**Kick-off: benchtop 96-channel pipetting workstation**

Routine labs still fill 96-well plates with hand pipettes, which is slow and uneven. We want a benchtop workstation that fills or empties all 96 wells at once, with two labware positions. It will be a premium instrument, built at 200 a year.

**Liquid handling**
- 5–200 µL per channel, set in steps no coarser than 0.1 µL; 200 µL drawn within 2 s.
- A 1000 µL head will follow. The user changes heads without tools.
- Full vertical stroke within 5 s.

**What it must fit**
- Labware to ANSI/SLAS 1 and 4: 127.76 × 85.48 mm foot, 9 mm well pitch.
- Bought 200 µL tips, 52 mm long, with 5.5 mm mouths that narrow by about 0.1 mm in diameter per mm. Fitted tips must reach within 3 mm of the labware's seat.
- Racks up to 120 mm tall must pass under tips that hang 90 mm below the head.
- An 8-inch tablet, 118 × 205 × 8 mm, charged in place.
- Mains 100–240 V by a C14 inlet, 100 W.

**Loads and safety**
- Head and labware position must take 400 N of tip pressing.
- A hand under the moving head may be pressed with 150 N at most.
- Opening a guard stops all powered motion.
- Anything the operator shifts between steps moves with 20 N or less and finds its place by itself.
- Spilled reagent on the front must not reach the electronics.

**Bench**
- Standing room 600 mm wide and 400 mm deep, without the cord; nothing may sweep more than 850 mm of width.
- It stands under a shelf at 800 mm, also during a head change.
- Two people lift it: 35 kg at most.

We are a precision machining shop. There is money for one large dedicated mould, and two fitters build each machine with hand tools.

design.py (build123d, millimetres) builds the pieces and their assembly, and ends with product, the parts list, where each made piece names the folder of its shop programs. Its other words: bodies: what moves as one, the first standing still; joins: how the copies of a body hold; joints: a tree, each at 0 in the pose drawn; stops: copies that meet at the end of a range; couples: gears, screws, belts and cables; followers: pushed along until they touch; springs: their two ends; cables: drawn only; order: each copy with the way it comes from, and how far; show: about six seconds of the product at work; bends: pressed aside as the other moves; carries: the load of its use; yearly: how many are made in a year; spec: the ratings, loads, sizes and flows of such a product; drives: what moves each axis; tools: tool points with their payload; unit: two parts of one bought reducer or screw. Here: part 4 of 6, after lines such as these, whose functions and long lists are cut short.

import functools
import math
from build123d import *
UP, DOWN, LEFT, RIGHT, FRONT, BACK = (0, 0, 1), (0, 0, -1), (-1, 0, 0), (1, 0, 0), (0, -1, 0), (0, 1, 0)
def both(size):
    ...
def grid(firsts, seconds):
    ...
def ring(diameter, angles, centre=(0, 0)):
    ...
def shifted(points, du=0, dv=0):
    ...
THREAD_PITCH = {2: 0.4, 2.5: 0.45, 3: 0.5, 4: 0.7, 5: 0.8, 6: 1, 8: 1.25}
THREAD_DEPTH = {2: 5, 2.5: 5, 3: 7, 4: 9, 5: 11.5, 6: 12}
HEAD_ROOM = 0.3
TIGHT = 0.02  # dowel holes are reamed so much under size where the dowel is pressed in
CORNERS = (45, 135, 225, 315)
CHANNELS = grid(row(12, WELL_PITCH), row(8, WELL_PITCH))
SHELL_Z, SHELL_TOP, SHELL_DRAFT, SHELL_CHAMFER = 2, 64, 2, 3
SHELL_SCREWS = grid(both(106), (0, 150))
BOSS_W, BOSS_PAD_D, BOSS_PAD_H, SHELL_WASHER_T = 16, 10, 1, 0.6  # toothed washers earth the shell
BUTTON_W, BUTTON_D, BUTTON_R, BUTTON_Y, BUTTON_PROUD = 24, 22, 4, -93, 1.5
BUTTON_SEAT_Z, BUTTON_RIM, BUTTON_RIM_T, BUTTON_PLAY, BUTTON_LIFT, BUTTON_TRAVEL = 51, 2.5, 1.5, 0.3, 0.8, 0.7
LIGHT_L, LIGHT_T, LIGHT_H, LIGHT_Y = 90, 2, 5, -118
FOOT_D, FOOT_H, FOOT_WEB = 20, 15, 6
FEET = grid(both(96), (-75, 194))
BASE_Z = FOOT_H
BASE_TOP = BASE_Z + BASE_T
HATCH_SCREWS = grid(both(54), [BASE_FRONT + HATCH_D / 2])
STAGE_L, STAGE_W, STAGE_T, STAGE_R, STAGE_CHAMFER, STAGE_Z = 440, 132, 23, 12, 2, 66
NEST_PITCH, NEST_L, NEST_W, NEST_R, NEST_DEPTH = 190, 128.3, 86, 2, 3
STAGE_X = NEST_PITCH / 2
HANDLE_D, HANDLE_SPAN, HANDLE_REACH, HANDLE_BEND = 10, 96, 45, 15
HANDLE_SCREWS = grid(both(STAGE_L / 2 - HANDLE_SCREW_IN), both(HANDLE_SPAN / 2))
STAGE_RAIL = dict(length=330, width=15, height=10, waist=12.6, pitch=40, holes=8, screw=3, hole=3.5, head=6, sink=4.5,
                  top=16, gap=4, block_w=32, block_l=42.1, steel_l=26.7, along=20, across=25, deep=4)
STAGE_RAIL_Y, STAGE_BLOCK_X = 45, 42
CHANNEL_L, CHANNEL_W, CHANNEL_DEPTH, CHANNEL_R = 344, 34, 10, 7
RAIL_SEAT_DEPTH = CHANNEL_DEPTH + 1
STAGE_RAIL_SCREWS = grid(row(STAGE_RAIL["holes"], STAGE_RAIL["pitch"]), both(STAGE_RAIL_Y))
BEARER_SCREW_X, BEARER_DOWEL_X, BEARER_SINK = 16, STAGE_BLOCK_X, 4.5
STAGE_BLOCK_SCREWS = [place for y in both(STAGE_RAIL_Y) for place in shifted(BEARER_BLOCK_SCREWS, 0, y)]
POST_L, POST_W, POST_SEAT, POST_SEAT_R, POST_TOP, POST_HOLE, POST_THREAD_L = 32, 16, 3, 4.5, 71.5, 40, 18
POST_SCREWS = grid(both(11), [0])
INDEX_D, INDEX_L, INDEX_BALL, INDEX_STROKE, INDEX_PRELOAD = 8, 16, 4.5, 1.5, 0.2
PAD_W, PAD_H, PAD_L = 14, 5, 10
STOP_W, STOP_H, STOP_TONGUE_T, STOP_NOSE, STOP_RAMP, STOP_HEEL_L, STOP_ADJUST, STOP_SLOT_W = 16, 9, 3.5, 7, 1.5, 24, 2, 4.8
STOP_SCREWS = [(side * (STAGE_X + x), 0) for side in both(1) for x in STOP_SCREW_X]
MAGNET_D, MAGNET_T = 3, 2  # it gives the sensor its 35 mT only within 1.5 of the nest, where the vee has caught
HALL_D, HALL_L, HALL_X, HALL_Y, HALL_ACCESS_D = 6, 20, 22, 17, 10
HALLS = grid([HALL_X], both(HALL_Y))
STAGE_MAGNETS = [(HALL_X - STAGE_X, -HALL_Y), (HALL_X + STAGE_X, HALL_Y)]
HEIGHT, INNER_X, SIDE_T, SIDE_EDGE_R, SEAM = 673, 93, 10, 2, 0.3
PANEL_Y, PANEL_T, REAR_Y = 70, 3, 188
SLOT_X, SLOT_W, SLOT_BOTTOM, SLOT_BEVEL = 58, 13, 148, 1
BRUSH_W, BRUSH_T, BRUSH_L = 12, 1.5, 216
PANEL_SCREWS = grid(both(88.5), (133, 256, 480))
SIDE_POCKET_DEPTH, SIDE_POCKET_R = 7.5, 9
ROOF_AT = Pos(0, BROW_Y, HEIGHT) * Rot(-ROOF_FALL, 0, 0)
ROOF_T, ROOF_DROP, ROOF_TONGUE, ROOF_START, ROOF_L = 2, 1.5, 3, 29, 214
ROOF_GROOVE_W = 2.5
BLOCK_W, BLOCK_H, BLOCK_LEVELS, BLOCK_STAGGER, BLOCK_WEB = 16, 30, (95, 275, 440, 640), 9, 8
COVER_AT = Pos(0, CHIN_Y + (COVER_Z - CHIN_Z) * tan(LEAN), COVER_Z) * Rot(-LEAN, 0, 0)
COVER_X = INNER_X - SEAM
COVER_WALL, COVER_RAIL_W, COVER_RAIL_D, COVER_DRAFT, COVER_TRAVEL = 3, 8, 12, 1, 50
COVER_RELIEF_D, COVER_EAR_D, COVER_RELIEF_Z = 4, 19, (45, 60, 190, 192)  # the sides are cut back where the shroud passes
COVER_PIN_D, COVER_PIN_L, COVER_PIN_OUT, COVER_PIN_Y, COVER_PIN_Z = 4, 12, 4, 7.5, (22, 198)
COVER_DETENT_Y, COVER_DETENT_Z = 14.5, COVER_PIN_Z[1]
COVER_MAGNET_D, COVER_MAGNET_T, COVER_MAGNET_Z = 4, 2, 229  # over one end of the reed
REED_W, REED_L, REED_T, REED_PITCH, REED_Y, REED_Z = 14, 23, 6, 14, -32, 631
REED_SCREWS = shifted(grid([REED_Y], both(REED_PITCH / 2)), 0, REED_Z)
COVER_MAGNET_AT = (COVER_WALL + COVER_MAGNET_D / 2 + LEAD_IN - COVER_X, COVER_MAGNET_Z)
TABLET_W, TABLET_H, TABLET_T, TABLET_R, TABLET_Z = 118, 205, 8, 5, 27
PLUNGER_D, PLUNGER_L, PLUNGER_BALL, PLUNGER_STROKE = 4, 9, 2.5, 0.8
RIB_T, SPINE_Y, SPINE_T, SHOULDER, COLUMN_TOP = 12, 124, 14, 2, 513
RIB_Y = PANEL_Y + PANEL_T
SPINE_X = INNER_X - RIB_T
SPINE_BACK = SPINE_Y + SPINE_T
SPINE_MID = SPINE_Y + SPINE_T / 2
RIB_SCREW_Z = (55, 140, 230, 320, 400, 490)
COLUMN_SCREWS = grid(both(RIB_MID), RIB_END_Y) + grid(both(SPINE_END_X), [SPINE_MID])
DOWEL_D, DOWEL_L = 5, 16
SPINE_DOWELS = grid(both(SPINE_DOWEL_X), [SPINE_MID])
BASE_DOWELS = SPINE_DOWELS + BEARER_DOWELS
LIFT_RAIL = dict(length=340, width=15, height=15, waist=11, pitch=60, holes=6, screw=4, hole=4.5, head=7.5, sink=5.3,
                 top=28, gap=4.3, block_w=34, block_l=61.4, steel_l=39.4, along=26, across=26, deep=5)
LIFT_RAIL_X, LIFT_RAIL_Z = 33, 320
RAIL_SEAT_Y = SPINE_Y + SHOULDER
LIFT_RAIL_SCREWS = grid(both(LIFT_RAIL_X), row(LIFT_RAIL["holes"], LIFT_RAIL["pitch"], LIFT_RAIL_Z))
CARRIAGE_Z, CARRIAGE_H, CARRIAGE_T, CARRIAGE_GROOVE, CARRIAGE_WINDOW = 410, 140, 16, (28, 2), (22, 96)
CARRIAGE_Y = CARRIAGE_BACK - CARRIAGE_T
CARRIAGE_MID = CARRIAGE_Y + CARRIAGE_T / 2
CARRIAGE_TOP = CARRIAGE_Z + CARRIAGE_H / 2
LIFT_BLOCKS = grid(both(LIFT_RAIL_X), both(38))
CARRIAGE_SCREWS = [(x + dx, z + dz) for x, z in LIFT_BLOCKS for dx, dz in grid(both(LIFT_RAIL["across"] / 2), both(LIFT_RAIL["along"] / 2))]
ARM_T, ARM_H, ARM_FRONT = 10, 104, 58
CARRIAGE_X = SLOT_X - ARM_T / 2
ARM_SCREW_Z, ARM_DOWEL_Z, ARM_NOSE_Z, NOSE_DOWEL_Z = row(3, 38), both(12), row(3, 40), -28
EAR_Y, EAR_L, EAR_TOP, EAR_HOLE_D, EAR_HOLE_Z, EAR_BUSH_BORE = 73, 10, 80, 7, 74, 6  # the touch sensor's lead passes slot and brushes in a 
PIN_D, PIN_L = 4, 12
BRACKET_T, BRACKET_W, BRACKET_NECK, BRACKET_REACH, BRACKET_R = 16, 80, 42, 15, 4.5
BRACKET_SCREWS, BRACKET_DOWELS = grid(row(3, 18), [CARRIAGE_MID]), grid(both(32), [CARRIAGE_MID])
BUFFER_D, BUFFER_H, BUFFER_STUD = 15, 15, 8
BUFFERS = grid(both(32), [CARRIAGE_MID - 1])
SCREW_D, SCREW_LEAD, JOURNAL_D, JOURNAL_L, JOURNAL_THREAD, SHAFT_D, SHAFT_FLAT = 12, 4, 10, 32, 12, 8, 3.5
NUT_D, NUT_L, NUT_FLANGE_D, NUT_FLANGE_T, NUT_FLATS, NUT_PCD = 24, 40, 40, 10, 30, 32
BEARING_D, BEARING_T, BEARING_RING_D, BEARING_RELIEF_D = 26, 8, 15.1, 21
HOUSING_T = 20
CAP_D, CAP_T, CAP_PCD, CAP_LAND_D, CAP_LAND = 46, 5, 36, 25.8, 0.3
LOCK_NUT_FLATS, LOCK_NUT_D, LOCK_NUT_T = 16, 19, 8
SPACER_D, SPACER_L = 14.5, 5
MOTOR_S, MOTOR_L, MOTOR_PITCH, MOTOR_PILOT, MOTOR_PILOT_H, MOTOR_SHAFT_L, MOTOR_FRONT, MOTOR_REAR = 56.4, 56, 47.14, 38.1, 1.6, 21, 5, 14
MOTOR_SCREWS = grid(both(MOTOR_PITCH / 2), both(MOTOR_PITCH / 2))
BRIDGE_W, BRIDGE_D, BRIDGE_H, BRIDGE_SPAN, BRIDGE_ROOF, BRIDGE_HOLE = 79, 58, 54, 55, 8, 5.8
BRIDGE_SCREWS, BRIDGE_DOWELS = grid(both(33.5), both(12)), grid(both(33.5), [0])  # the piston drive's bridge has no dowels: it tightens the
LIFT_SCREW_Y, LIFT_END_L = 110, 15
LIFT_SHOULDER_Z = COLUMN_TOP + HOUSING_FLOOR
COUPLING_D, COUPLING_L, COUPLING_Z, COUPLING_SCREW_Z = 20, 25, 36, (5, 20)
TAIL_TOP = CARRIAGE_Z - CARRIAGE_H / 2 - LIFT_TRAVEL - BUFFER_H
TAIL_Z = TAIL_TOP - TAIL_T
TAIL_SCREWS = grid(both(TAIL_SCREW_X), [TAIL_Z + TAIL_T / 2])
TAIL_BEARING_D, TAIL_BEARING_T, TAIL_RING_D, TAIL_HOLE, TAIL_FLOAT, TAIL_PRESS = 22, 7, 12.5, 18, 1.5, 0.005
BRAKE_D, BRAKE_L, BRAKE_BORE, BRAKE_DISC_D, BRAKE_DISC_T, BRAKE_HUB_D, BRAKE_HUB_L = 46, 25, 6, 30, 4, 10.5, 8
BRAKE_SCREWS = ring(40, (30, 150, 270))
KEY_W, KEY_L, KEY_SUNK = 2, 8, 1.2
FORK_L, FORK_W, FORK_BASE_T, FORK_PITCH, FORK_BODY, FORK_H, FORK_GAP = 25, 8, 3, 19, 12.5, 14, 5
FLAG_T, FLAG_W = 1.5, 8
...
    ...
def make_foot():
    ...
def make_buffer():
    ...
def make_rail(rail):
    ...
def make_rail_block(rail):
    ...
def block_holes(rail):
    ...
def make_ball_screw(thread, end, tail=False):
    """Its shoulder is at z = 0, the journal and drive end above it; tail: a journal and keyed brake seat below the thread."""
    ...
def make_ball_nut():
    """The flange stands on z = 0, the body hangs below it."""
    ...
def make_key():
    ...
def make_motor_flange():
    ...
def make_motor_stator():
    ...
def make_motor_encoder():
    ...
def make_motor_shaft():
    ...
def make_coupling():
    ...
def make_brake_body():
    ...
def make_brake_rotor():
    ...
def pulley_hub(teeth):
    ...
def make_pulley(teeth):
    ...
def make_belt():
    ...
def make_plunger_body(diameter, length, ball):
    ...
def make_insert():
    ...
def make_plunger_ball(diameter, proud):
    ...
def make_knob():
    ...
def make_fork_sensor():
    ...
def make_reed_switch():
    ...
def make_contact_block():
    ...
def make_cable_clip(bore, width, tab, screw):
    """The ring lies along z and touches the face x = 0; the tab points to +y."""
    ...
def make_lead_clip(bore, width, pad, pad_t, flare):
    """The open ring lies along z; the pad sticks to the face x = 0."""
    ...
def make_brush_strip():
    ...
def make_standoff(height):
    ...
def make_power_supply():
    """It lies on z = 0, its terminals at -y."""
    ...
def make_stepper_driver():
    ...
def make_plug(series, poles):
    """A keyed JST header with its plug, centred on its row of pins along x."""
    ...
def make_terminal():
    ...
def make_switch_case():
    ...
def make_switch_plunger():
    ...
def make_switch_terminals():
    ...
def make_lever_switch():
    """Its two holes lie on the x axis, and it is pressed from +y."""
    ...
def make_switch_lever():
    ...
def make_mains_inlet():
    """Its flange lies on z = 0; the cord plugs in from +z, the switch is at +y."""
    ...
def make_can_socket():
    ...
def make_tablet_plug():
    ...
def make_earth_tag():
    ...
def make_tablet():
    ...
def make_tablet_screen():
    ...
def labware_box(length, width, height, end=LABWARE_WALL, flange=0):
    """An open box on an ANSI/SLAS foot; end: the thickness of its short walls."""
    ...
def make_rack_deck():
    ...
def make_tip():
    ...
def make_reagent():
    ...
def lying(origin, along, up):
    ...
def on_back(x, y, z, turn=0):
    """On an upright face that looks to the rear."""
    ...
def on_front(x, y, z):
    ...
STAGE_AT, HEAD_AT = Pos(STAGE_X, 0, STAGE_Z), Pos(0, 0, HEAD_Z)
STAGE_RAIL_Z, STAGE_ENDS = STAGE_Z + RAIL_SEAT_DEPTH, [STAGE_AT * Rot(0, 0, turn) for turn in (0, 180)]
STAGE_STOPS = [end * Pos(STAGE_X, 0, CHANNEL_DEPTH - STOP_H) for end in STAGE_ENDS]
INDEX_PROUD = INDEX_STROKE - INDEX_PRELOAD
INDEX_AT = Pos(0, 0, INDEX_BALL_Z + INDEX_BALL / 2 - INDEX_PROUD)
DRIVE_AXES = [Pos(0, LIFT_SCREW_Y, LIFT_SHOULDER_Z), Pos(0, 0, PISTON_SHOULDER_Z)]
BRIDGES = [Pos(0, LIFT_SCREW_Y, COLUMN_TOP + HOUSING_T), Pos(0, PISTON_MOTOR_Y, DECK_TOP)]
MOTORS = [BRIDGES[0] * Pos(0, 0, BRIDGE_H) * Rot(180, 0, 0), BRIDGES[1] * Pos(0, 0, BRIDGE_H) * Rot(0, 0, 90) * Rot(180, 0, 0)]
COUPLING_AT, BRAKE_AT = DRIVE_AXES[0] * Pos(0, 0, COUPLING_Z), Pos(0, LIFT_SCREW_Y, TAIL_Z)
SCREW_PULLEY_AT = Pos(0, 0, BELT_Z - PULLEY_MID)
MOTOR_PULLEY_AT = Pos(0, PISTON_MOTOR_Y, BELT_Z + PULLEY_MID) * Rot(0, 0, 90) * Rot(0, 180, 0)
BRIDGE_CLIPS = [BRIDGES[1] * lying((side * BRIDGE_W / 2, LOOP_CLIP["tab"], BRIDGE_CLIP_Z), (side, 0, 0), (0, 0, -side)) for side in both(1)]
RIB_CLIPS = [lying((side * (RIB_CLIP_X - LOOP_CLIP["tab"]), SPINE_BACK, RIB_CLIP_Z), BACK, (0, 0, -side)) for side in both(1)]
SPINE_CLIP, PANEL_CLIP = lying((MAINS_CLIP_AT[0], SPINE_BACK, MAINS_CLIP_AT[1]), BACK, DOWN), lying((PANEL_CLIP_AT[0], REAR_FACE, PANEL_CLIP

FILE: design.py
POCKET_CLIPS = [lying((-INNER_X - SIDE_POCKET_DEPTH, y, z), RIGHT, way) for y, z, way in (
    (*POCKET_CLIP_AT, UP), (LEAD_CLIP_Y[0], TABLET_LEAD_Z, BACK), (LEAD_CLIP_Y[1], TABLET_LEAD_Z, BACK), (LEAD_CLIP_Y[1], REED_Z, BACK))]
COVER_CLIP = COVER_AT * lying((COVER_CLIP_AT[0], COVER_WALL, COVER_CLIP_AT[1]), BACK, RIGHT)
LEDGES = [Pos(0, LEDGE_Y, LEDGE_Z) * Rot(0, 0, turn) * Pos(LEDGE_X + LEDGE_W / 2, 0, 0) for turn in (180, 0)]
BLOCKS = [Pos(side * BLOCK_X, SPINE_BACK, z) * Rot(0, 90 - 90 * side, 0) for side in both(1) for z in BLOCK_LEVELS]
FORKS = [on_front(LIFT_FORK[0], SPINE_Y, LIFT_FORK[1]), *[on_front(x, DOCK_Y, z) for x, z in PISTON_FORKS]]
SUPPLY_AT, DRIVERS_AT = on_back(0, TRAY_FACE, SUPPLY_Z), [on_back(x, TRAY_FACE, z) for x, z in DRIVERS]
CONTROLLER_AT, BUTTON_BOARD_AT = on_back(0, CONTROLLER_Y, CONTROLLER_Z), Pos(0, BUTTON_BOARD_Y, BUTTON_BOARD_Z)
CARRIAGE_BOARD_AT, SEAL_FRAME_AT = Pos(*CARRIAGE_BOARD_XY, DECK_TOP + STANDOFF_H), Pos(0, BUTTON_Y, BUTTON_BOSS_Z - SEAL_FRAME_T)
SWITCH_AT = on_front(-SWITCH_PX, BUTTON_Y + SWITCH_T / 2, BUTTON_BOARD_Z + BOARD_T + SWITCH_BELOW)
SKIRT_SWITCH_AT = lying((DOCK_X - TONGUE_IN + SWITCH_T / 2, SKIRT_SWITCH_Y, SKIRT_SWITCH_Z), DOWN, LEFT)
COVER_PLUNGERS = [COVER_AT * lying((side * COVER_X, COVER_DETENT_Y, COVER_DETENT_Z), BACK, (side, 0, 0)) for side in both(1)]
SKIRT_PLUNGERS = [lying((side * (DOCK_X - TONGUE_IN), *SKIRT_DETENT), BACK, (side, 0, 0)) for side in both(1)]
LEVER_PLUNGERS = [lying((side * CHEEK_X, *LEVER_DETENT), BACK, (-side, 0, 0)) for side in both(1)]
LEVER_BALLS = [plunger * Pos(0, 0, LEVER_GAP - PLUNGER_STROKE) for plunger in LEVER_PLUNGERS]  # pressed in by the shut levers
EARTH, FRAME_EARTH = on_front(EARTH_AT[0], REAR_FACE, EARTH_AT[1]), on_back(FRAME_EARTH_AT[0], SPINE_BACK, FRAME_EARTH_AT[1])
BASE_EARTH = Pos(*BASE_EARTH_AT, BASE_TOP)
EARTH_TAGS = [stud * Pos(0, 0, EARTH_WASHER_T + z) * Rot(0, 0, turn) for stud, z, turn in (
    (EARTH, 0, 0), (EARTH, EARTH_TAG_T + NUTS[4][1], -90),  # from the inlet, to the frame
    (FRAME_EARTH, 0, 0), (FRAME_EARTH, EARTH_TAG_T, -90), (FRAME_EARTH, 2 * EARTH_TAG_T, 90), (BASE_EARTH, 0, -90))]  # from the rear panel, to the supply, to the base


def moved(place, places):
    return [place * p for p in places]


def sunk(size):
    return size + HEAD_ROOM


# Screws, set screws, studs, pivots, plungers and threaded sensors that go into metal are fitted with medium thread locker, except those of covers and earth leads
CAP, BUTTON_HEAD, FLAT_HEAD, SET = "ISO4762", "ISO7380", "ISO10642", "ISO4026"
SCREWS = {  # standard, size, length, places
    "Foot screw": (CAP, 4, 16, seats(UP, FOOT_H - FOOT_WEB, FEET)),
    "Post screw": (CAP, 5, 20, seats(UP, BASE_Z, POST_SCREWS)),
    "Button board screw": (CAP, 3, 6, moved(BUTTON_BOARD_AT, seats(DOWN, BOARD_T, BUTTON_BOARD_SCREWS))),
    "Seal frame screw": (BUTTON_HEAD, 3, 8, moved(SEAL_FRAME_AT, seats(UP, 0, SEAL_FRAME_SCREWS))),
    "Hatch screw": (BUTTON_HEAD, 3, 8, seats(UP, BASE_Z, HATCH_SCREWS)),
    "Shell screw": (CAP, 5, 25, seats(UP, BASE_Z - SHELL_WASHER_T, SHELL_SCREWS)),
    "Column foot screw": (CAP, 6, 25, seats(UP, BASE_Z, COLUMN_SCREWS)),
    "Bearer screw": (CAP, 6, 25, seats(UP, BASE_Z, grid(both(BEARER_SCREW_X), both(STAGE_RAIL_Y)))),
    "Stage block screw": (CAP, 3, 30, seats(UP, BASE_TOP + BEARER_SINK, STAGE_BLOCK_SCREWS)),
    "Stage rail screw": (CAP, 3, 10, moved(STAGE_AT, seats(UP, RAIL_SEAT_DEPTH - STAGE_RAIL["height"] + STAGE_RAIL["sink"], STAGE_RAIL_SCREWS))),
    "Stop screw": (CAP, 4, 10, moved(STAGE_AT, seats(UP, CHANNEL_DEPTH - STOP_H + sunk(4), STOP_SCREWS))),
    "Handle screw": (SET, 5, 6, moved(STAGE_AT, seats(UP, (STAGE_T - HANDLE_D) / 2 - 6, HANDLE_SCREWS))),
    "Lift rail screw": (CAP, 4, 16, seats(BACK, RAIL_SEAT_Y - LIFT_RAIL["height"] + LIFT_RAIL["sink"], LIFT_RAIL_SCREWS)),
    "Lift sensor screw": (CAP, 3, 10, moved(FORKS[0], seats(DOWN, FORK_BASE_T, fork_screws([(0, 0)])))),
    "Carriage screw": (CAP, 4, 20, seats(BACK, CARRIAGE_Y, shifted(CARRIAGE_SCREWS, 0, CARRIAGE_Z))),
    "Lift flag screw": (BUTTON_HEAD, 3, 6, seats(RIGHT, -CARRIAGE_X - FLAG_T, shifted(grid([CARRIAGE_MID], LIFT_FLAG_SCREW_Z), 0, CARRIAGE_Z))),
    "Arm screw": (CAP, 5, 12, from_both_sides(CARRIAGE_X + ARM_T - sunk(5), shifted(grid([CARRIAGE_MID], ARM_SCREW_Z), 0, CARRIAGE_Z))),
    "Clip screw": (BUTTON_HEAD, 3, 8, moved(SPINE_CLIP, seats(LEFT, 2 * CLIP_T, [(CLIP["tab"], 0)])) + moved(PANEL_CLIP, seats(RIGHT, -REAR_T, [(CLIP["tab"], 0)]))),
    "Loop clip screw": (BUTTON_HEAD, 4, 8, [clip * p for clip in BRIDGE_CLIPS + RIB_CLIPS for p in seats(LEFT, 2 * CLIP_T, [(LOOP_CLIP["tab"], 0)])]),
    "Bracket screw": (CAP, 5, 25, seats(DOWN, CARRIAGE_TOP + BRACKET_T, BRACKET_SCREWS)),
    "Tail screw": (CAP, 5, 20, seats(FRONT, SPINE_BACK, TAIL_SCREWS)),
    "Brake screw": (CAP, 3, 30, moved(BRAKE_AT, seats(UP, -BRAKE_L, BRAKE_SCREWS))),
    "Rib screw": (CAP, 5, 16, from_both_sides(INNER_X - sunk(5), grid([SPINE_MID], RIB_SCREW_Z))),
    "Top plate screw": (CAP, 6, 30, seats(DOWN, COLUMN_TOP + HOUSING_T, COLUMN_SCREWS)),
    "Cap screw": (CAP, 4, 12, [axis * p for axis in DRIVE_AXES for p in seats(DOWN, 2 * BEARING_T + CAP_T, ring(CAP_PCD, CORNERS))]),
    "Bridge screw": (CAP, 5, 65, [bridge * p for bridge in BRIDGES for p in seats(DOWN, BRIDGE_H, BRIDGE_SCREWS)]),
    "Motor screw": (CAP, 5, 12, [bridge * p for bridge in BRIDGES for p in seats(DOWN, BRIDGE_H + MOTOR_FRONT, MOTOR_SCREWS)]),
    "Coupling screw": (SET, 4, 6, moved(COUPLING_AT, seats(BACK, -SHAFT_FLAT - 6, grid([0], COUPLING_SCREW_Z)))),
    "Pulley screw": (SET, 3, 4, [pulley * p for pulley in (SCREW_PULLEY_AT, MOTOR_PULLEY_AT) for p in seats(BACK, -SHAFT_FLAT - 4, [(0, PULLEY_HUB_L / 2)])]),
    "Panel screw": (FLAT_HEAD, 3, 8, seats(BACK, PANEL_Y, PANEL_SCREWS)),
    "Nose screw": (CAP, 5, 16, seats(BACK, DOCK_Y + sunk(5), NOSE_SCREWS)),
    "Piston sensor screw": (CAP, 3, 10, [fork * p for fork in FORKS[1:3] for p in seats(DOWN, FORK_BASE_T, fork_screws([(0, 0)]))]),
    "Contact screw": (CAP, 2.5, 6, seats(BACK, DOCK_Y - CONTACT_EAR_T, CONTACT_SCREWS)),
    "Cheek screw": (CAP, 5, 16, from_both_sides(DOCK_X - sunk(5), grid([DOCK_Y + DOCK_T / 2], CHEEK_SCREW_Z))),
    "Ledge screw": (CAP, 4, 16, seats(UP, LEDGE_Z + sunk(4), shifted(grid(both(LEDGE_SCREW_X), LEDGE_SCREW_Y), 0, LEDGE_Y))),
    "Deck screw": (CAP, 5, 30, seats(DOWN, DECK_TOP, DECK_SCREWS)),
    "Carriage board screw": (CAP, 3, 6, moved(CARRIAGE_BOARD_AT, seats(DOWN, BOARD_T, CARRIAGE_BOARD_SCREWS))),
    "Piston nut screw": (CAP, 4, 50, seats(DOWN, PISTON_NUT_Z + NUT_FLANGE_T, ring(NUT_PCD, CORNERS))),
    "Rod foot screw": (CAP, 4, 10, seats(UP, DRIVE_Z + sunk(4), GUIDES)),
    "Rod top screw": (CAP, 4, 8, seats(DOWN, GUIDE_Z + GUIDE_L + STOP_WASHER_T, GUIDES)),
    "Piston flag screw": (BUTTON_HEAD, 3, 6, from_both_sides(DRIVE_W / 2 + FLAG_T, grid(PISTON_FLAG_SCREW_Y, [DRIVE_Z + DRIVE_T / 2]))),
    "Shroud screw": (FLAT_HEAD, 3, 6, from_both_sides(SKIRT_W / 2, SHROUD_SCREWS)),
    "Skirt switch screw": (CAP, 2, 10, seats(LEFT, DOCK_X - TONGUE_IN + SWITCH_T, SKIRT_SWITCH_SCREWS)),
    "Seal plate screw": (CAP, 3, 8, seats(DOWN, HEAD_TOP + SEAL_PLATE_T - sunk(3), SEAL_SCREWS)),
    "Clamp screw": (CAP, 3, 8, seats(DOWN, CLAMP_TOP - sunk(3), CLAMP_SCREWS)),
    "Ejector screw": (CAP, 3, 8, seats(UP, HEAD_Z - EJECTOR_T + sunk(3), EJECT_RODS)),
    "Casing screw": (BUTTON_HEAD, 3, 6, moved(HEAD_AT, seats(FRONT, BODY_D / 2 + CASING_T, CASING_SCREWS))),
    "Identity board screw": (BUTTON_HEAD, 2.5, 5, seats(FRONT, BODY_D / 2 + BOARD_T, grid(both(ID_SCREW_X), [ID_Z]))),
    "Tray screw": (CAP, 4, 16, seats(FRONT, TRAY_FACE, TRAY_SCREWS)),
    "Supply screw": (BUTTON_HEAD, 3, 6, moved(SUPPLY_AT, seats(UP, -TRAY_T, SUPPLY_SCREWS))),
    "Driver screw": (CAP, 3, 6, seats(FRONT, TRAY_FACE + DRIVER_FOOT, DRIVER_SCREWS)),
    "Controller screw": (CAP, 3, 6, moved(CONTROLLER_AT, seats(DOWN, BOARD_T, CONTROLLER_SCREWS))),
    "Cover block screw": (CAP, 4, 20, seats(LEFT, BLOCK_W - INNER_X, BLOCK_SCREWS) + seats(RIGHT, INNER_X - BLOCK_W, BLOCK_SCREWS)),
    "Side plate screw": (CAP, 4, 16, seats(FRONT, SPINE_BACK + BLOCK_WEB, BLOCK_ANCHORS)),
    "Reed screw": (BUTTON_HEAD, 3, 10, seats(LEFT, REED_T - INNER_X, REED_SCREWS)),
    "Rear screw": (BUTTON_HEAD, 3, 6, seats(FRONT, REAR_Y, REAR_SCREWS)),
    "Earth screw": (BUTTON_HEAD, 4, 12, seats(FRONT, REAR_Y, [EARTH_AT])),
    "Frame earth screw": (BUTTON_HEAD, 4, 12, seats(FRONT, SPINE_BACK + EARTH_WASHER_T + 3 * EARTH_TAG_T, [FRAME_EARTH_AT])),
    "Base earth screw": (BUTTON_HEAD, 4, 12, seats(DOWN, BASE_TOP + EARTH_WASHER_T + EARTH_TAG_T, [BASE_EARTH_AT])),
}


def screws(name):
    *kind, places = SCREWS[name]
    return moved_copies(places, make_screw(*kind))


def moved_copies(places, piece):
    return [place * piece for place in places]


def at_channels(z, piece):
    return [Pos(x, y, z) * piece for x, y in CHANNELS]


def on_board(board, points, piece, turn=0):
    return [board * Pos(x, y, BOARD_T) * Rot(0, 0, turn) * piece for x, y in points]


def plugs(name):
    """The plugs of one kind: on the button board, then on the controller, then on the carriage board."""
    series, poles, sockets = PLUGS[name]
    boards = ((BUTTON_BOARD_AT, {"button": BUTTON_SOCKET}, 90), (CONTROLLER_AT, {**DRIVER_SOCKETS, **TRUNK_SOCKETS}, 0), (CONTROLLER_AT, SIGNAL_SOCKETS, 90),
              (CARRIAGE_BOARD_AT, {**CARRIAGE_TRUNKS, **CARRIAGE_SOCKETS}, 90))
    return [copy for board, places, turn in boards for copy in on_board(board, [places[s] for s in sockets if s in places], make_plug(series, poles), turn)]


if __name__ == "__main__":
    pin, dowel = make_dowel(PIN_D, PIN_L), make_dowel(DOWEL_D, DOWEL_L)
    bearing_rings = [axis * Pos(0, 0, z) for axis in DRIVE_AXES for z in (0, BEARING_T)]
    tail_bearing = Pos(0, LIFT_SCREW_Y, TAIL_TOP - TAIL_BEARING_T)
    tablet = COVER_AT * Pos(0, 0, TABLET_Z)
    assembly = Compound(children=[
        Pos(0, 0, BASE_Z) * make_base_plate(),  # Base plate-1
        make_base_shell(),  # Base shell-1
        *moved_copies(seats(DOWN, 0, FEET), make_foot()),  # Foot
        *moved_copies(seats(DOWN, BASE_TOP - DOWEL_L / 2, BASE_DOWELS), dowel),  # Base dowel
        Pos(0, 0, BASE_TOP - POST_SEAT) * make_stop_post(),  # Stop post-1
        INDEX_AT * make_plunger_body(INDEX_D, INDEX_L, INDEX_BALL),  # Index plunger-1
        INDEX_AT * make_plunger_ball(INDEX_BALL, INDEX_PROUD),  # Index ball-1
        *moved_copies(seats(UP, BASE_Z, SHELL_SCREWS), make_sleeve(10, 5.3, SHELL_WASHER_T)),  # Shell washer
        Pos(0, 0, BASE_Z) * make_hatch(),  # Hatch-1
        *moved_copies(moved(BUTTON_BOARD_AT, seats(DOWN, -HATCH_STANDOFF_H, BUTTON_BOARD_SCREWS)), make_standoff(HATCH_STANDOFF_H)),  # Base standoff
        BUTTON_BOARD_AT * make_button_board(),  # Button board-1
        *plugs("Button plug"),  # Button plug
        SWITCH_AT * make_switch_case(),  # Switch-1
        SWITCH_AT * make_switch_terminals(),  # Switch terminals-1
        SWITCH_AT * make_switch_plunger(),  # Switch stem-1
        Pos(0, BUTTON_Y, BUTTON_SEAT_Z - BUTTON_LIFT) * make_button(),  # Button-1
        Pos(0, BUTTON_Y, BUTTON_BOSS_Z) * make_button_seal(),  # Button seal-1
        SEAL_FRAME_AT * make_seal_frame(),  # Seal frame-1

        on_front(0, LIGHT_Y + LIGHT_T / 2, slope_z(LIGHT_Y) - LIGHT_H / 2 - SEAM) * make_light_strip(),  # Light strip-1
        *moved_copies(seats(DOWN, SHELL_TOP - HALL_L, HALLS), make_dowel(HALL_D, HALL_L)),  # Nest sensor
        *moved_copies(seats(DOWN, BASE_TOP, grid([0], both(STAGE_RAIL_Y))), make_stage_bearer()),  # Stage bearer
        *moved_copies([lying((x, y, STAGE_RAIL_Z), RIGHT, DOWN) for y, x in grid(both(STAGE_RAIL_Y), both(STAGE_BLOCK_X))], make_rail_block(STAGE_RAIL)),  # Stage block
        *moved_copies([lying((STAGE_X, y, STAGE_RAIL_Z), RIGHT, DOWN) for y in both(STAGE_RAIL_Y)], make_rail(STAGE_RAIL)),  # Stage rail
        STAGE_AT * make_stage(),  # Stage-1
        *moved_copies([end * Pos(STAGE_L / 2, 0, STAGE_T / 2) for end in STAGE_ENDS], make_handle()),  # Handle
        *moved_copies([end * Pos(STAGE_L / 2 + HANDLE_REACH, 0, STAGE_T / 2) * Rot(90, 0, 0) for end in STAGE_ENDS], make_grip()),  # Grip
        *moved_copies(STAGE_STOPS, make_stage_stop()),  # Stage stop
        *moved_copies([stop * lying((POST_L / 2, 0, STOP_H - STOP_TONGUE_T - PAD_H / 2), BACK, RIGHT) for stop in STAGE_STOPS], make_stop_pad()),  # Stop pad
        *moved_copies(moved(STAGE_AT, seats(DOWN, 0, STAGE_MAGNETS)), make_dowel(MAGNET_D, MAGNET_T)),  # Nest magnet
        Pos(0, SPINE_Y, 0) * make_spine(),  # Spine-1
        Pos(-SPINE_X, 0, 0) * make_left_rib(),  # Left rib-1
        Pos(SPINE_X, 0, 0) * make_right_rib(),  # Right rib-1
        Pos(0, 0, COLUMN_TOP) * make_top_plate(),  # Top plate-1
        *moved_copies(seats(DOWN, COLUMN_TOP - DOWEL_L / 2, SPINE_DOWELS), dowel),  # Column dowel
        *moved_copies(moved(BRIDGES[0], seats(DOWN, -PIN_L / 2, BRIDGE_DOWELS)), pin),  # Bridge dowel
        Pos(0, 0, TAIL_Z) * make_tail_block(),  # Tail block-1
        *moved_copies(seats(DOWN, TAIL_TOP, BUFFERS) + seats(UP, COLUMN_TOP, BUFFERS), make_buffer()),  # Buffer
        *moved_copies([lying((x, RAIL_SEAT_Y, LIFT_RAIL_Z), UP, FRONT) for x in both(LIFT_RAIL_X)], make_rail(LIFT_RAIL)),  # Lift rail
        *moved_copies([lying((x, RAIL_SEAT_Y, CARRIAGE_Z + z), UP, FRONT) for x, z in LIFT_BLOCKS], make_rail_block(LIFT_RAIL)),  # Lift block
        DRIVE_AXES[0] * make_ball_screw(LIFT_SHOULDER_Z - TAIL_TOP, LIFT_END_L, tail=True),  # Lift screw-1
        Pos(0, LIFT_SCREW_Y, LIFT_NUT_Z) * make_ball_nut(),  # Lift nut-1
        *moved_copies(seats(DOWN, LIFT_NUT_Z - NUT_FLOAT, LIFT_NUT_SCREWS), make_shoulder_screw()),  # Lift nut screw
        lying((TOUCH_X, TOUCH_Y, TOUCH_Z), BACK, RIGHT) * make_dowel(TOUCH_D, TOUCH_L),  # Touch sensor-1
        DRIVE_AXES[1] * make_ball_screw(PISTON_THREAD_L, PISTON_END_L),  # Piston screw-1
        Pos(0, 0, PISTON_NUT_Z + NUT_FLANGE_T) * Rot(180, 0, 0) * make_ball_nut(),  # Piston nut-1
        *moved_copies(bearing_rings, make_sleeve(BEARING_D, BEARING_RING_D + 0.2, BEARING_T)),  # Bearing outer ring
        *moved_copies(bearing_rings, make_sleeve(BEARING_RING_D, JOURNAL_D, BEARING_T)),  # Bearing inner ring
        tail_bearing * make_sleeve(TAIL_BEARING_D, TAIL_RING_D + 0.2, TAIL_BEARING_T),  # Tail outer ring-1
        tail_bearing * make_sleeve(TAIL_RING_D, SHAFT_D, TAIL_BEARING_T),  # Tail inner ring-1
        *moved_copies([axis * Pos(0, 0, 2 * BEARING_T) for axis in DRIVE_AXES], make_bearing_cap()),  # Bearing cap
        *moved_copies([axis * Pos(0, 0, 2 * BEARING_T) for axis in DRIVE_AXES], make_bearing_spacer()),  # Bearing spacer
        *moved_copies([axis * Pos(0, 0, 2 * BEARING_T + SPACER_L) for axis in DRIVE_AXES], make_lock_nut()),  # Lock nut
        *moved_copies(BRIDGES, make_motor_bridge()),  # Motor bridge
        *moved_copies(MOTORS, make_motor_flange()),  # Motor flange
        *moved_copies(MOTORS, make_motor_stator()),  # Motor stator
        *moved_copies([motor * Pos(0, 0, -MOTOR_L) for motor in MOTORS], make_motor_encoder()),  # Motor encoder
        *moved_copies(MOTORS, make_motor_shaft()),  # Motor shaft
        COUPLING_AT * make_coupling(),  # Coupling-1
        BRAKE_AT * make_brake_body(),  # Brake-1
        BRAKE_AT * make_brake_rotor(),  # Brake rotor-1
        BRAKE_AT * Pos(0, KEY_SUNK - BRAKE_BORE / 2, 0) * make_key(),  # Brake key-1
        *moved_copies(FORKS, make_fork_sensor()),  # Fork sensor
        Pos(0, PANEL_Y, 0) * make_column_panel(),  # Column panel-1
        *moved_copies([Pos(x + dx, RIB_Y, BACK_PLATE_Z - 1) for x, dx in grid(both(SLOT_X), both(BRUSH_W / 2))], make_brush_strip()),  # Brush strip
        Pos(0, CARRIAGE_Y, CARRIAGE_Z) * make_carriage_plate(),  # Carriage plate-1
        Pos(-CARRIAGE_X, 0, CARRIAGE_Z) * make_left_arm(),  # Left arm-1
        Pos(CARRIAGE_X, 0, CARRIAGE_Z) * make_right_arm(),  # Right arm-1
        *moved_copies(from_both_sides(CARRIAGE_X - PIN_L / 2, shifted(grid([CARRIAGE_MID], ARM_DOWEL_Z), 0, CARRIAGE_Z)), pin),  # Arm dowel
        *moved_copies(seats(DOWN, CARRIAGE_TOP - DOWEL_L / 2, BRACKET_DOWELS), dowel),  # Bracket dowel
        *moved_copies(seats(BACK, ARM_FRONT + PIN_L / 2, NOSE_DOWELS), pin),  # Nose dowel
        on_front(SLOT_X, EAR_Y + EAR_L / 2, CARRIAGE_Z + EAR_HOLE_Z) * make_sleeve(EAR_HOLE_D + TIGHT, EAR_BUSH_BORE, EAR_L),  # Lead bush-1
        *moved_copies(from_both_sides(CHEEK_X - DOWEL_L / 2, grid([DOCK_Y + DOCK_T / 2], CHEEK_DOWEL_Z)), dowel),  # Cheek dowel
        *moved_copies([SPINE_CLIP, PANEL_CLIP], make_cable_clip(**CLIP)),  # Cable clip
        PANEL_CLIP * lying((2 * CLIP_T, CLIP["tab"], 0), UP, RIGHT) * make_hex_nut(3),  # Clip nut-1
        *moved_copies(BRIDGE_CLIPS + RIB_CLIPS, make_cable_clip(**LOOP_CLIP)),  # Loop clip
        *moved_copies([*POCKET_CLIPS, COVER_CLIP], make_lead_clip(**LEAD_CLIP)),  # Lead clip
        Pos(0, 0, CARRIAGE_TOP) * make_nut_bracket(),  # Nut bracket-1
        Pos(-CARRIAGE_X - FLAG_T, 0, CARRIAGE_Z) * make_lift_flag(),  # Lift flag-1
        Pos(0, DOCK_Y, 0) * make_back_plate(),  # Back plate-1
        *moved_copies(seats(BACK, DOCK_Y, DOCK_PINS), make_dock_pin()),  # Dock pin
        on_front(CONTACT_X, DOCK_Y, ID_Z) * make_contact_block(),  # Contact block-1
        Pos(-CHEEK_X, 0, 0) * make_left_cheek(),  # Left cheek-1
        Pos(CHEEK_X, 0, 0) * make_right_cheek(),  # Right cheek-1
        *moved_copies(LEDGES, make_ledge()),  # Ledge
        *moved_copies(from_both_sides(CHEEK_X - PIN_L / 2, LEVER_PINS), pin),  # Handle stop
        *moved_copies([lying((x, PIVOT_Y, PIVOT_Z), BACK, RIGHT) for x in (-LEVER_X - LEVER_T, LEVER_X)], make_release_handle()),  # Release handle
        *moved_copies(from_both_sides(CHEEK_X - LEVER_GAP, [(PIVOT_Y, PIVOT_Z)]), make_handle_pivot()),  # Handle pivot
        *moved_copies([lying((side * LEVER_X, PIVOT_Y - KNOB_ARM, PIVOT_Z), BACK, (-side, 0, 0)) for side in both(1)], make_knob()),  # Handle knob
        SKIRT_SWITCH_AT * make_lever_switch(),  # Skirt switch-1
        SKIRT_SWITCH_AT * make_switch_lever(),  # Switch lever-1
        Pos(0, 0, DECK_Z) * make_drive_deck(),  # Drive deck-1
        *moved_copies(seats(UP, DECK_Z + LINEAR_BUSH_SEAT, GUIDES), make_sleeve(LINEAR_BUSH_D, GUIDE_D + 0.04, LINEAR_BUSH_L)),  # Linear bush
        *moved_copies(seats(DOWN, GUIDE_Z, GUIDES), make_guide_rod()),  # Guide rod
        *moved_copies(seats(DOWN, GUIDE_Z + GUIDE_L, GUIDES), make_sleeve(STOP_WASHER_D, 4.3, STOP_WASHER_T)),  # Stop washer
        Pos(0, 0, DRIVE_Z) * make_drive_plate(),  # Drive plate-1
        Pos(0, 0, DRIVE_Z + DRIVE_T) * make_nut_tube(),  # Nut tube-1
        *moved_copies([Pos(x, 0, DRIVE_Z) for x in (-DRIVE_W / 2 - FLAG_T, DRIVE_W / 2)], make_piston_flag()),  # Piston flag
        *moved_copies(COVER_PLUNGERS, make_insert()),  # Detent insert
        *moved_copies(COVER_PLUNGERS + SKIRT_PLUNGERS + LEVER_PLUNGERS, make_plunger_body(PLUNGER_D, PLUNGER_L, PLUNGER_BALL)),  # Plunger
        *moved_copies(COVER_PLUNGERS + SKIRT_PLUNGERS + LEVER_BALLS, make_plunger_ball(PLUNGER_BALL, PLUNGER_STROKE)),  # Plunger ball
        SCREW_PULLEY_AT * make_pulley(SCREW_TEETH),  # Screw pulley-1
        MOTOR_PULLEY_AT * make_pulley(MOTOR_TEETH),  # Motor pulley-1
        Pos(0, 0, BELT_Z) * make_belt(),  # Belt-1
        *moved_copies(moved(CARRIAGE_BOARD_AT, seats(DOWN, -STANDOFF_H, CARRIAGE_BOARD_SCREWS)), make_standoff(STANDOFF_H)),  # Deck standoff
        CARRIAGE_BOARD_AT * make_carriage_board(),  # Carriage board-1
        *plugs("Carriage plug"),  # Carriage plug
        *plugs("Head plug"),  # Head plug
        *plugs("Touch plug"),  # Touch plug
        *plugs("Switch plug"),  # Switch plug
        *plugs("Logic trunk plug"),  # Logic trunk plug
        *plugs("Stop trunk plug"),  # Stop trunk plug
        Pos(0, 0, SHROUD_Z) * make_shroud(),  # Shroud-1
        *moved_copies(from_both_sides(DOCK_X, SHROUD_SCREWS), make_standoff(SHROUD_GAP)),  # Shroud standoff
        Pos(0, 0, BAND_Z + BAND_H) * make_skirt(),  # Skirt-1
        Pos(0, 0, BAND_Z) * make_band(),  # Band-1
        *moved_copies([on_back(x, SKIRT_FRONT + SKIRT_T, BAULK_Z + BAULK_H / 2) for x in both(BAULK_X)], make_baulk()),  # Baulk
        HEAD_AT * make_cylinder_block(),  # Cylinder block-1
        HEAD_AT * Pos(0, -CASING_PLAY, CASING_GAP) * make_head_casing(),  # Head casing-1
        *at_channels(HEAD_Z, make_nozzle()),  # Nozzle
        *at_channels(HEAD_Z + NOZZLE_GROOVE_H / 2, make_o_ring(NOZZLE_THREAD)),  # Nozzle seal
        *at_channels(NOZZLE_END_Z + sum(TIP_GROOVE_Z) / 2, make_o_ring(TIP_GROOVE_D)),  # Tip seal
        *at_channels(HEAD_TOP - SEAL_GROOVE_H + CORD / 2, make_o_ring(PISTON_SEAL_D)),  # Piston seal
        *moved_copies(seats(DOWN, DISCS_Z, ANVILS), make_sleeve(DISC_D, DISC_BORE, DISCS_L)),  # Anvil spring
        *moved_copies(seats(DOWN, DISCS_Z + DISCS_L, ANVILS), make_anvil()),  # Anvil
        Pos(0, 0, HEAD_TOP) * make_seal_plate(),  # Seal plate-1
        *at_channels(HEAD_TOP, make_sleeve(BUSH_D, PISTON_D + RUNNING_PLAY, BUSH_L)),  # Guide bush
        *moved_copies(seats(DOWN, HEAD_TOP - SEAL_PLATE_T, SEAL_DOWELS), make_dowel(SEAL_DOWEL_D, 2 * SEAL_PLATE_T)),  # Seal dowel
        *at_channels(PISTON_PAD_Z + PISTON_PROUD - PISTON_HEAD_T, make_piston()),  # Piston
        Pos(0, 0, PISTON_Z) * make_piston_plate(),  # Piston plate-1
        Pos(0, 0, PISTON_PAD_Z) * make_piston_pad(),  # Piston pad-1
        Pos(0, 0, CLAMP_Z) * make_clamp_plate(),  # Clamp plate-1
        *moved_copies(seats(DOWN, CLAMP_TOP, STUDS), make_drive_stud()),  # Drive stud
        HEAD_AT * Pos(0, 0, -EJECTOR_T) * make_ejector_plate(),  # Ejector plate-1
        *moved_copies(seats(DOWN, HEAD_Z, EJECT_RODS), make_ejector_rod()),  # Ejector rod
        *moved_copies(seats(DOWN, SPRING_Z, EJECT_RODS), make_ejector_spring()),  # Ejector spring
        lying((0, BODY_D / 2, ID_Z), RIGHT, BACK) * make_identity_board(),  # Identity board-1
        Pos(0, TRAY_Y, 0) * make_electronics_tray(),  # Electronics tray-1
        *moved_copies(seats(FRONT, SPINE_BACK, TRAY_SCREWS), make_sleeve(8, 4.3, TRAY_GAP)),  # Tray spacer
        SUPPLY_AT * make_power_supply(),  # Power supply-1
        *moved_copies(DRIVERS_AT, make_stepper_driver()),  # Stepper driver
        *moved_copies(moved(CONTROLLER_AT, seats(DOWN, -STANDOFF_H, CONTROLLER_SCREWS)), make_standoff(STANDOFF_H)),  # Tray standoff
        CONTROLLER_AT * make_controller_board(),  # Controller board-1
        *on_board(CONTROLLER_AT, POWER_TERMINALS.values(), make_terminal()),  # Power terminal
        *plugs("Driver plug"),  # Driver plug
        *plugs("Signal plug"),  # Signal plug
        *plugs("CAN plug"),  # CAN plug
        *plugs("Outlet plug"),  # Outlet plug
        Pos(-INNER_X, 0, 0) * make_left_side_plate(),  # Left side plate-1
        Pos(INNER_X, 0, 0) * make_right_side_plate(),  # Right side plate-1
        *moved_copies(BLOCKS, make_cover_block()),  # Cover block
        Pos(-INNER_X, REED_Y, REED_Z) * make_reed_switch(),  # Cover switch-1
        COVER_AT * make_front_cover(),  # Front cover-1
        *moved_copies(moved(COVER_AT, from_both_sides(COVER_X + COVER_PIN_OUT - COVER_PIN_L, grid([COVER_PIN_Y], COVER_PIN_Z))), make_dowel(COVER_PIN_D, COVER_PIN_L)),  # Cover pin
        *moved_copies(moved(COVER_AT, seats(BACK, COVER_EAR_D, [COVER_MAGNET_AT])), make_dowel(COVER_MAGNET_D, COVER_MAGNET_T)),  # Cover magnet
        ROOF_AT * Pos(0, ROOF_START + SEAM, -ROOF_DROP - ROOF_GROOVE_W) * make_top_cover(),  # Top cover-1
        Pos(0, REAR_FACE, 0) * make_rear_panel(),  # Rear panel-1
        on_front(0, REAR_Y, WINDOW_Z) * make_radio_window(),  # Radio window-1
        on_back(INLET_AT[0], REAR_Y, INLET_AT[1]) * make_mains_inlet(),  # Mains inlet-1
        on_back(CAN_AT[0], REAR_Y, CAN_AT[1]) * make_can_socket(),  # CAN socket-1
        on_front(CAN_AT[0], REAR_FACE, CAN_AT[1]) * make_hex_nut(CAN_SOCKET_D),  # Socket nut-1
        *moved_copies([EARTH, FRAME_EARTH, BASE_EARTH], make_sleeve(8, 4.3, EARTH_WASHER_T)),  # Toothed washer
        *moved_copies(EARTH_TAGS, make_earth_tag()),  # Earth tag
        *moved_copies([tag * Pos(0, 0, EARTH_TAG_T) for tag in EARTH_TAGS[:2]], make_hex_nut(4)),  # Earth nut
        tablet * make_tablet_plug(),  # Tablet plug-1
        tablet * make_tablet(),  # Tablet-1
        tablet * make_tablet_screen(),  # Tablet screen-1
        Pos(0, 0, NEST_Z) * labware_box(RACK_L, RACK_W, RACK_H),  # Tip box-1

        Pos(0, 0, NEST_Z + LABWARE_FOOT_H + RACK_H) * make_rack_deck(),  # Tip deck-1
        *at_channels(RACK_TOP, make_tip()),  # Tip
        Pos(NEST_PITCH, 0, NEST_Z) * labware_box(TROUGH_L, TROUGH_W, TROUGH_H, TROUGH_END, TROUGH_FLANGE),  # Reservoir-1
        Pos(NEST_PITCH, 0, NEST_Z + LABWARE_FOOT_H + LABWARE_WALL) * make_reagent(),  # Reagent-1
        *screws("Foot screw"),  # Foot screw
        *screws("Post screw"),  # Post screw
        *screws("Button board screw"),  # Button board screw
        *screws("Seal frame screw"),  # Seal frame screw
        *screws("Hatch screw"),  # Hatch screw
        *screws("Shell screw"),  # Shell screw
        *screws("Column foot screw"),  # Column foot screw
        *screws("Bearer screw"),  # Bearer screw
        *screws("Stage block screw"),  # Stage block screw
        *screws("Stage rail screw"),  # Stage rail screw
        *screws("Stop screw"),  # Stop screw
        *screws("Handle screw"),  # Handle screw
        *screws("Lift rail screw"),  # Lift rail screw
        *screws("Lift sensor screw"),  # Lift sensor screw
        *screws("Carriage screw"),  # Carriage screw
        *screws("Lift flag screw"),  # Lift flag screw
        *screws("Arm screw"),  # Arm screw
        *screws("Clip screw"),  # Clip screw
        *screws("Loop clip screw"),  # Loop clip screw
        *screws("Bracket screw"),  # Bracket screw
        *screws("Tail screw"),  # Tail screw
        *screws("Brake screw"),  # Brake screw
        *screws("Rib screw"),  # Rib screw
        *screws("Top plate screw"),  # Top plate screw
        *screws("Cap screw"),  # Cap screw
        *screws("Bridge screw"),  # Bridge screw
        *screws("Motor screw"),  # Motor screw
        *screws("Coupling screw"),  # Coupling screw
        *screws("Pulley screw"),  # Pulley screw
        *screws("Panel screw"),  # Panel screw
        *screws("Nose screw"),  # Nose screw
        *screws("Piston sensor screw"),  # Piston sensor screw
        *screws("Contact screw"),  # Contact screw
        *screws("Cheek screw"),  # Cheek screw
        *screws("Ledge screw"),  # Ledge screw
        *screws("Deck screw"),  # Deck screw
        *screws("Carriage board screw"),  # Carriage board screw
        *screws("Piston nut screw"),  # Piston nut screw
        *screws("Rod foot screw"),  # Rod foot screw
        *screws("Rod top screw"),  # Rod top screw
        *screws("Piston flag screw"),  # Piston flag screw
        *screws("Shroud screw"),  # Shroud screw
        *screws("Skirt switch screw"),  # Skirt switch screw
        *screws("Seal plate screw"),  # Seal plate screw
        *screws("Clamp screw"),  # Clamp screw
        *screws("Ejector screw"),  # Ejector screw
        *screws("Casing screw"),  # Casing screw
        *screws("Identity board screw"),  # Identity board screw
        *screws("Tray screw"),  # Tray screw
        *screws("Supply screw"),  # Supply screw
        *screws("Driver screw"),  # Driver screw
        *screws("Controller screw"),  # Controller screw
        *screws("Cover block screw"),  # Cover block screw
        *screws("Side plate screw"),  # Side plate screw
        *screws("Reed screw"),  # Reed screw
        *screws("Rear screw"),  # Rear screw
        *screws("Earth screw"),  # Earth screw
        *screws("Frame earth screw"),  # Frame earth screw
        *screws("Base earth screw"),  # Base earth screw
    ])


# The product

def made(name, material, finish, *threads):
    return {name: {"folder": name.lower().replace(" ", "_"), "material": material, "finish": finish, **({"threads": list(threads)} if threads else {})}}


def unit(name, material, finish, grams, *threads, **more):
    return {"bought": name, "material": material, "finish": finish, "grams": grams, **({"threads": list(threads)} if threads else {}), **more}


def thread(size, start, end, male=False, pitch=None):
    return {"male": male, "d": size, "pitch": pitch or THREAD_PITCH[size], "from": list(start), "to": list(end)}


def block_threads(rail):
    return [thread(rail["screw"], (x, y, rail["top"]), (x, y, rail["top"] - rail["deep"])) for x, y in block_holes(rail)]


def screw_threads(length):
    return [thread(SCREW_D, (0, 0, -length), (0, 0, 0), True, SCREW_LEAD), thread(JOURNAL_D, (0, 0, JOURNAL_L - JOURNAL_THREAD), (0, 0, JOURNAL_L), True, 1)]


def pulley_thread(teeth):
    return thread(3, (0, -pulley_hub(teeth) / 2, PULLEY_HUB_L / 2), (0, -SHAFT_D / 2, PULLEY_HUB_L / 2))


def copies(name, last=None, first=1):
    return [f"{name}-{k}" for k in range(first, (last or len(SCREWS[name][3])) + 1)]


def one(*names):
    return [f"{name}-1" for name in names]


def every(*names):
    return [copy for name in names for copy in copies(name)]


def put(names, way, travel):
    return {"put": names, "from": list(way), "travel": travel}


def along(names, *moves):
    return {"put": names, "path": [list(move) for move in moves]}


def drive_in(name, last=None, first=1):
    """Steps that drive these screws in, one for each side that they come from."""
    length, places, steps = SCREWS[name][2], SCREWS[name][3], {}
    for k, copy in enumerate(copies(name, last, first), first - 1):
        steps.setdefault(tuple(round(c, 4) for c in Plane(places[k]).z_dir), []).append(copy)
    return [put(names, way, length + 2) for way, names in steps.items()]


def rail_screws(name, hidden, blocks, shift):
    """The screws of two rails; those that the blocks hide go in with the blocks slid aside."""
    names = copies(name)
    later = [names[k] for k in hidden]
    step = drive_in(name)[0]
    return [{**step, "put": [n for n in names if n not in later]}, {**step, "put": later, "aside": {block: shift for block in copies(blocks, 4)}}]


def group(name, *steps):
    return {"group": name, "steps": list(steps)}


def spot(place, x=0, y=0, z=0):
    return [round(c, 2) for c in (place * Pos(x, y, z)).position]


def screw_drive(k):
    """Bearings, cap and lock nut of the lift (1) or the piston drive (2)."""
    return [put([f"Bearing outer ring-{2 * k - 1}", f"Bearing inner ring-{2 * k - 1}"], UP, 60), put([f"Bearing outer ring-{2 * k}", f"Bearing inner ring-{2 * k}"], UP, 60),
            put([f"Bearing cap-{k}"], UP, 50), *drive_in("Cap screw", 4 * k, 4 * k - 3), put([f"Bearing spacer-{k}"], UP, 50), put([f"Lock nut-{k}"], UP, 45)]


def motor(k):
    return [f"Motor {part}-{k}" for part in ("flange", "stator", "encoder", "shaft")]


ALUMINIUM, SHEET, WHITE, SILVER, TURQUOISE = "aluminium 6061-T6", "aluminium 5052-H32", "#eeeef1 paint", "#c9cbd0 paint", "#12c2dc"
SATIN, BLACK, BRIGHT = "anodised aluminium", "black anodised aluminium", "stainless steel"
LIFT_GUIDE = "profile rail and carriage 15, standard, 340 long, 11.4 kN, black chrome"
STAGE_GUIDE = "profile rail and carriage miniature 15, standard, 330 long, 4.61 kN"
LIFT_SCREW, PISTON_SCREW = "ball screw and nut 12 x 4, thread 372 long, 8.8 kN", f"ball screw and nut 12 x 4, thread {PISTON_THREAD_L:g} long, 8.8 kN, preloaded"
MOTOR = "NEMA stepper motor 23, 56 x 56, D shaft 8, 1.2 N m, 2.8 A, with 1000-line encoder"
BRAKE, BEARING = "spring-applied brake 0.5 N m, 24 V 7 W, bore 6, 46 x 25", "angular contact ball bearing 7000, 10 x 26 x 8"
PLUNGER, INDEX = "ball plunger M4 x 9, slot, steel, 4 to 9 N", "ball plunger M8 x 16, slot, steel, 15 to 30 N"
SWITCH, LEVER_SWITCH = "subminiature microswitch 12.8 x 6.5 x 5.8, 3 A 125 V, PCB", "subminiature microswitch with lever, 13 x 6, 3 A, with lead"
TABLET = "tablet computer, 8 inch, with battery and radio"
TIPS = "pipette tips 200 uL, rack of 96 on an ANSI/SLAS foot"
NUT_THREAD = thread(SCREW_D, (0, 0, NUT_FLANGE_T - NUT_L), (0, 0, NUT_FLANGE_T), pitch=SCREW_LEAD)
WELLS = len(CHANNELS)
CONTROLLER_PLUGS = (copies("Power terminal", 3) + copies("Driver plug", 2) + copies("Signal plug", 3) + ["Button plug-2"]
                    + one("Switch plug", "CAN plug", "Outlet plug", "Logic trunk plug", "Stop trunk plug"))
CARRIAGE_PLUGS = copies("Carriage plug", 2) + one("Head plug", "Touch plug") + ["Switch plug-2", "Logic trunk plug-2", "Stop trunk plug-2"]
COVER_WAY = [round(c, 5) for c in Plane(COVER_AT).z_dir]
OPENED = {"cover": COVER_TRAVEL}
SKIRT_OUT = SKIRT_BACK - SKIRT_FRONT
TO_TIPS = RACK_TOP + TIP_COLLAR_H - NOZZLE_END_Z - TIP_SEAT

PIECES = {
    **made("Base shell", "aluminium A356", SILVER), **made("Button", "resin", f"{TURQUOISE} plastic"), **made("Light strip", "acrylic", "#25272b plastic"),
    **{k: v for name in ("Base plate", "Stage bearer", "Stage", "Column panel", "Top plate", "Motor bridge", "Bearing cap", "Nut bracket", "Left arm", "Right arm", "Back plate",
                         "Left cheek", "Right cheek", "Drive deck", "Drive plate", "Nut tube", "Seal plate", "Piston plate",
                         "Ejector plate") for k, v in made(name, ALUMINIUM, SATIN).items()},
    **made("Cover block", ALUMINIUM, "aluminium"), **made("Rear panel", SHEET, "aluminium"),  # conducting, so that they earth the side plates
    **{k: v for name in ("Spine", "Left rib", "Right rib", "Carriage plate") for k, v in made(name, ALUMINIUM, BLACK).items()},
    **{k: v for name in ("Skirt", "Shroud", "Head casing") for k, v in made(name, SHEET, SATIN).items()},
    **made("Band", ALUMINIUM, f"{TURQUOISE} anodised aluminium"), **made("Electronics tray", SHEET, "aluminium"), **made("Hatch", SHEET, "aluminium"),
    **made("Left side plate", ALUMINIUM, WHITE), **made("Right side plate", ALUMINIUM, WHITE), **made("Front cover", "ABS", "#eeeef1 plastic"),
    **made("Top cover", SHEET, WHITE),
    **made("Handle", "stainless steel 304", "polished stainless steel"), **made("Grip", "rubber EPDM", "black rubber"),
    **made("Stop pad", "rubber NBR", "black rubber"), **made("Piston pad", "silicone", "#b8503c rubber"),
    **made("Stop post", "steel C45", "nickel"), **made("Bearing spacer", "free-cutting steel 11SMnPb30", "blackened steel"),
    **made("Tail block", "steel C45", "blackened steel"), **made("Guide rod", "hardened shaft steel", "ground steel"),
    **{k: v for name in ("Ledge", "Stage stop", "Anvil") for k, v in made(name, "stainless steel 420", BRIGHT).items()},
    **made("Release handle", "stainless steel 420", BRIGHT, thread(PIVOT_THREAD, (0, 0, 0), (0, 0, LEVER_T))),
    **made("Handle pivot", "stainless steel 303", BRIGHT, thread(PIVOT_THREAD, (0, 0, -PIVOT_THREAD_L), (0, 0, -STUD_RELIEF_L), True)),
    **{k: v for name in ("Dock pin", "Ejector rod") for k, v in made(name, "stainless steel 303", BRIGHT).items()},
    **{k: v for name in ("Lift flag", "Seal frame", "Piston flag", "Piston", "Ejector spring") for k, v in made(name, "stainless steel 304", BRIGHT).items()},
    **made("Nozzle", "stainless steel 303", "#b99a6e paint", thread(NOZZLE_THREAD, (0, 0, NOZZLE_RELIEF_L), (0, 0, NOZZLE_THREAD_L), True)),
    **made("Cylinder block", ALUMINIUM, SATIN, *[thread(NOZZLE_THREAD, (x, y, NOZZLE_GROOVE_H), (x, y, THREAD_DEPTH[3])) for x, y in CHANNELS]),
    **made("Drive stud", "stainless steel 303", BRIGHT, thread(5, (0, 0, -STUD_THREAD_L), (0, 0, -STUD_RELIEF_L), True)),
    **made("Clamp plate", ALUMINIUM, SATIN, *[thread(5, (x, y, 0), (x, y, CLAMP_T)) for x, y in STUDS]),
    **made("Button seal", "silicone", "#b8503c rubber"), **made("Radio window", "ABS V0", "#c9cbd0 plastic"), **made("Baulk", ALUMINIUM, "aluminium"),
    **{k: v for name in ("Controller board", "Button board", "Identity board", "Carriage board") for k, v in made(name, "FR4", "green plastic").items()},
    **{name: {"bought": f"{standard} M{size}x{length}"} for name, (standard, size, length, _) in SCREWS.items()},
    **{name: {"bought": f"ISO2338 {DOWEL_D}x{DOWEL_L}"} for name in ("Base dowel", "Column dowel", "Bracket dowel", "Cheek dowel")},
    **{name: {"bought": f"ISO2338 {PIN_D}x{PIN_L}"} for name in ("Arm dowel", "Bridge dowel", "Nose dowel", "Handle stop")},
    "Seal dowel": {"bought": f"ISO2338 {SEAL_DOWEL_D}x{2 * SEAL_PLATE_T}"}, "Cover pin": {"bought": f"ISO2338 {COVER_PIN_D}x{COVER_PIN_L}"},
    "Nest magnet": {"bought": f"MAGNET {MAGNET_D}x{MAGNET_T}"},
    "Cover magnet": {"bought": f"MAGNET {COVER_MAGNET_D}x{COVER_MAGNET_T}"},
    "Nozzle seal": {"bought": f"ORING {NOZZLE_THREAD}x{CORD}", "material": "rubber FKM"},
    "Piston seal": {"bought": f"ORING {PISTON_SEAL_D}x{CORD}", "material": "rubber FKM"},
    "Tip seal": {"bought": f"ORING {TIP_GROOVE_D}x{CORD}", "material": "silicone", "finish": "#b99a6e rubber"},  # 50 Shore A
    "Anvil spring": unit("stack of disc springs DIN 2093 A, 8 x 4.2 x 0.4, four pairs in series, 4 long free, 294 N at 3.6", "spring steel", "blackened steel", 0.9),
    "Handle knob": unit("knurled knob 14 x 12, stud M4 x 7", "aluminium", BLACK, 5, thread(4, (0, 0, 0), (0, 0, -KNOB_STUD), True)),
    "Earth nut": {"bought": "ISO4032 M4"}, "Clip nut": {"bought": "ISO4032 M3"},
    "Lift nut screw": unit("socket shoulder screw 4 x 16, M3, 12.9", "alloy steel", "blackened steel", 2.8, thread(3, (0, 0, 0), (0, 0, -NUT_SCREW_THREAD_L), True)),
    "Lock nut": unit("ball screw lock nut RN10, M10 x 1, with locking pad", "steel C45", "blackened steel", 10, thread(JOURNAL_D, (0, 0, 0), (0, 0, LOCK_NUT_T), pitch=1)),
    "Tail outer ring": {"bought": "BEARING 608"}, "Tail inner ring": {"bought": "BEARING 608"},
    "Bearing outer ring": unit(BEARING, "bearing steel", "ground steel", 14), "Bearing inner ring": unit(BEARING, "bearing steel", "ground steel", 6),
    "Foot": unit("rubber foot 20 x 15 with steel washer", "rubber", "black rubber", 5),
    "Buffer": unit("rubber buffer 15 x 15, stud M4", "rubber NR", "black rubber", 6, thread(4, (0, 0, 0), (0, 0, -BUFFER_STUD), True)),
    "Lift rail": unit(LIFT_GUIDE, "bearing steel", "blackened steel", 493),
    "Lift block": unit(LIFT_GUIDE, "bearing steel", "blackened steel", 180, *block_threads(LIFT_RAIL)),
    "Stage rail": unit(STAGE_GUIDE, "bearing steel", "ground steel", 350),
    "Stage block": unit(STAGE_GUIDE, "bearing steel", "ground steel", 59, *block_threads(STAGE_RAIL)),
    "Lift screw": unit(LIFT_SCREW, "bearing steel", "bright steel", 335, *screw_threads(LIFT_SHOULDER_Z - TAIL_TOP)),
    "Lift nut": unit(LIFT_SCREW, "bearing steel", "grey steel", 137, NUT_THREAD),
    "Piston screw": unit(PISTON_SCREW, "bearing steel", "bright steel", 100, *screw_threads(PISTON_THREAD_L)),
    "Piston nut": unit(PISTON_SCREW, "bearing steel", "grey steel", 137, NUT_THREAD),
    "Motor flange": unit(MOTOR, "die-cast aluminium", "aluminium", 45), "Motor stator": unit(MOTOR, "laminated steel", "black paint", 645),
    "Motor encoder": unit(MOTOR, "pa6", "black plastic", 25), "Motor shaft": unit(MOTOR, "stainless steel 303", "ground steel", 10),
    "Coupling": unit("bellows coupling 20 x 25, bores 8 and 8, 2 N m", "aluminium", "aluminium", 16,
                     *[thread(4, (0, -COUPLING_D / 2, z), (0, -SHAFT_D / 2, z)) for z in COUPLING_SCREW_Z]),
    "Brake": unit(BRAKE, "mild steel S235", "zinc steel", 177), "Brake rotor": unit(BRAKE, "steel hub, disc with linings", "black plastic", 13),
    "Brake key": unit("parallel key 2 x 2 x 8", "steel C45", "bright steel", 0.25),
    "Screw pulley": unit("timing pulley GT2, 40 teeth, 6 mm belt, bore 8", "aluminium", "aluminium", 16, pulley_thread(SCREW_TEETH)),
    "Motor pulley": unit("timing pulley GT2, 20 teeth, 6 mm belt, bore 8", "aluminium", "aluminium", 5, pulley_thread(MOTOR_TEETH)),
    "Belt": unit("timing belt GT2, 6 wide, endless, 132 long", "rubber CR", "black rubber", 1.2),
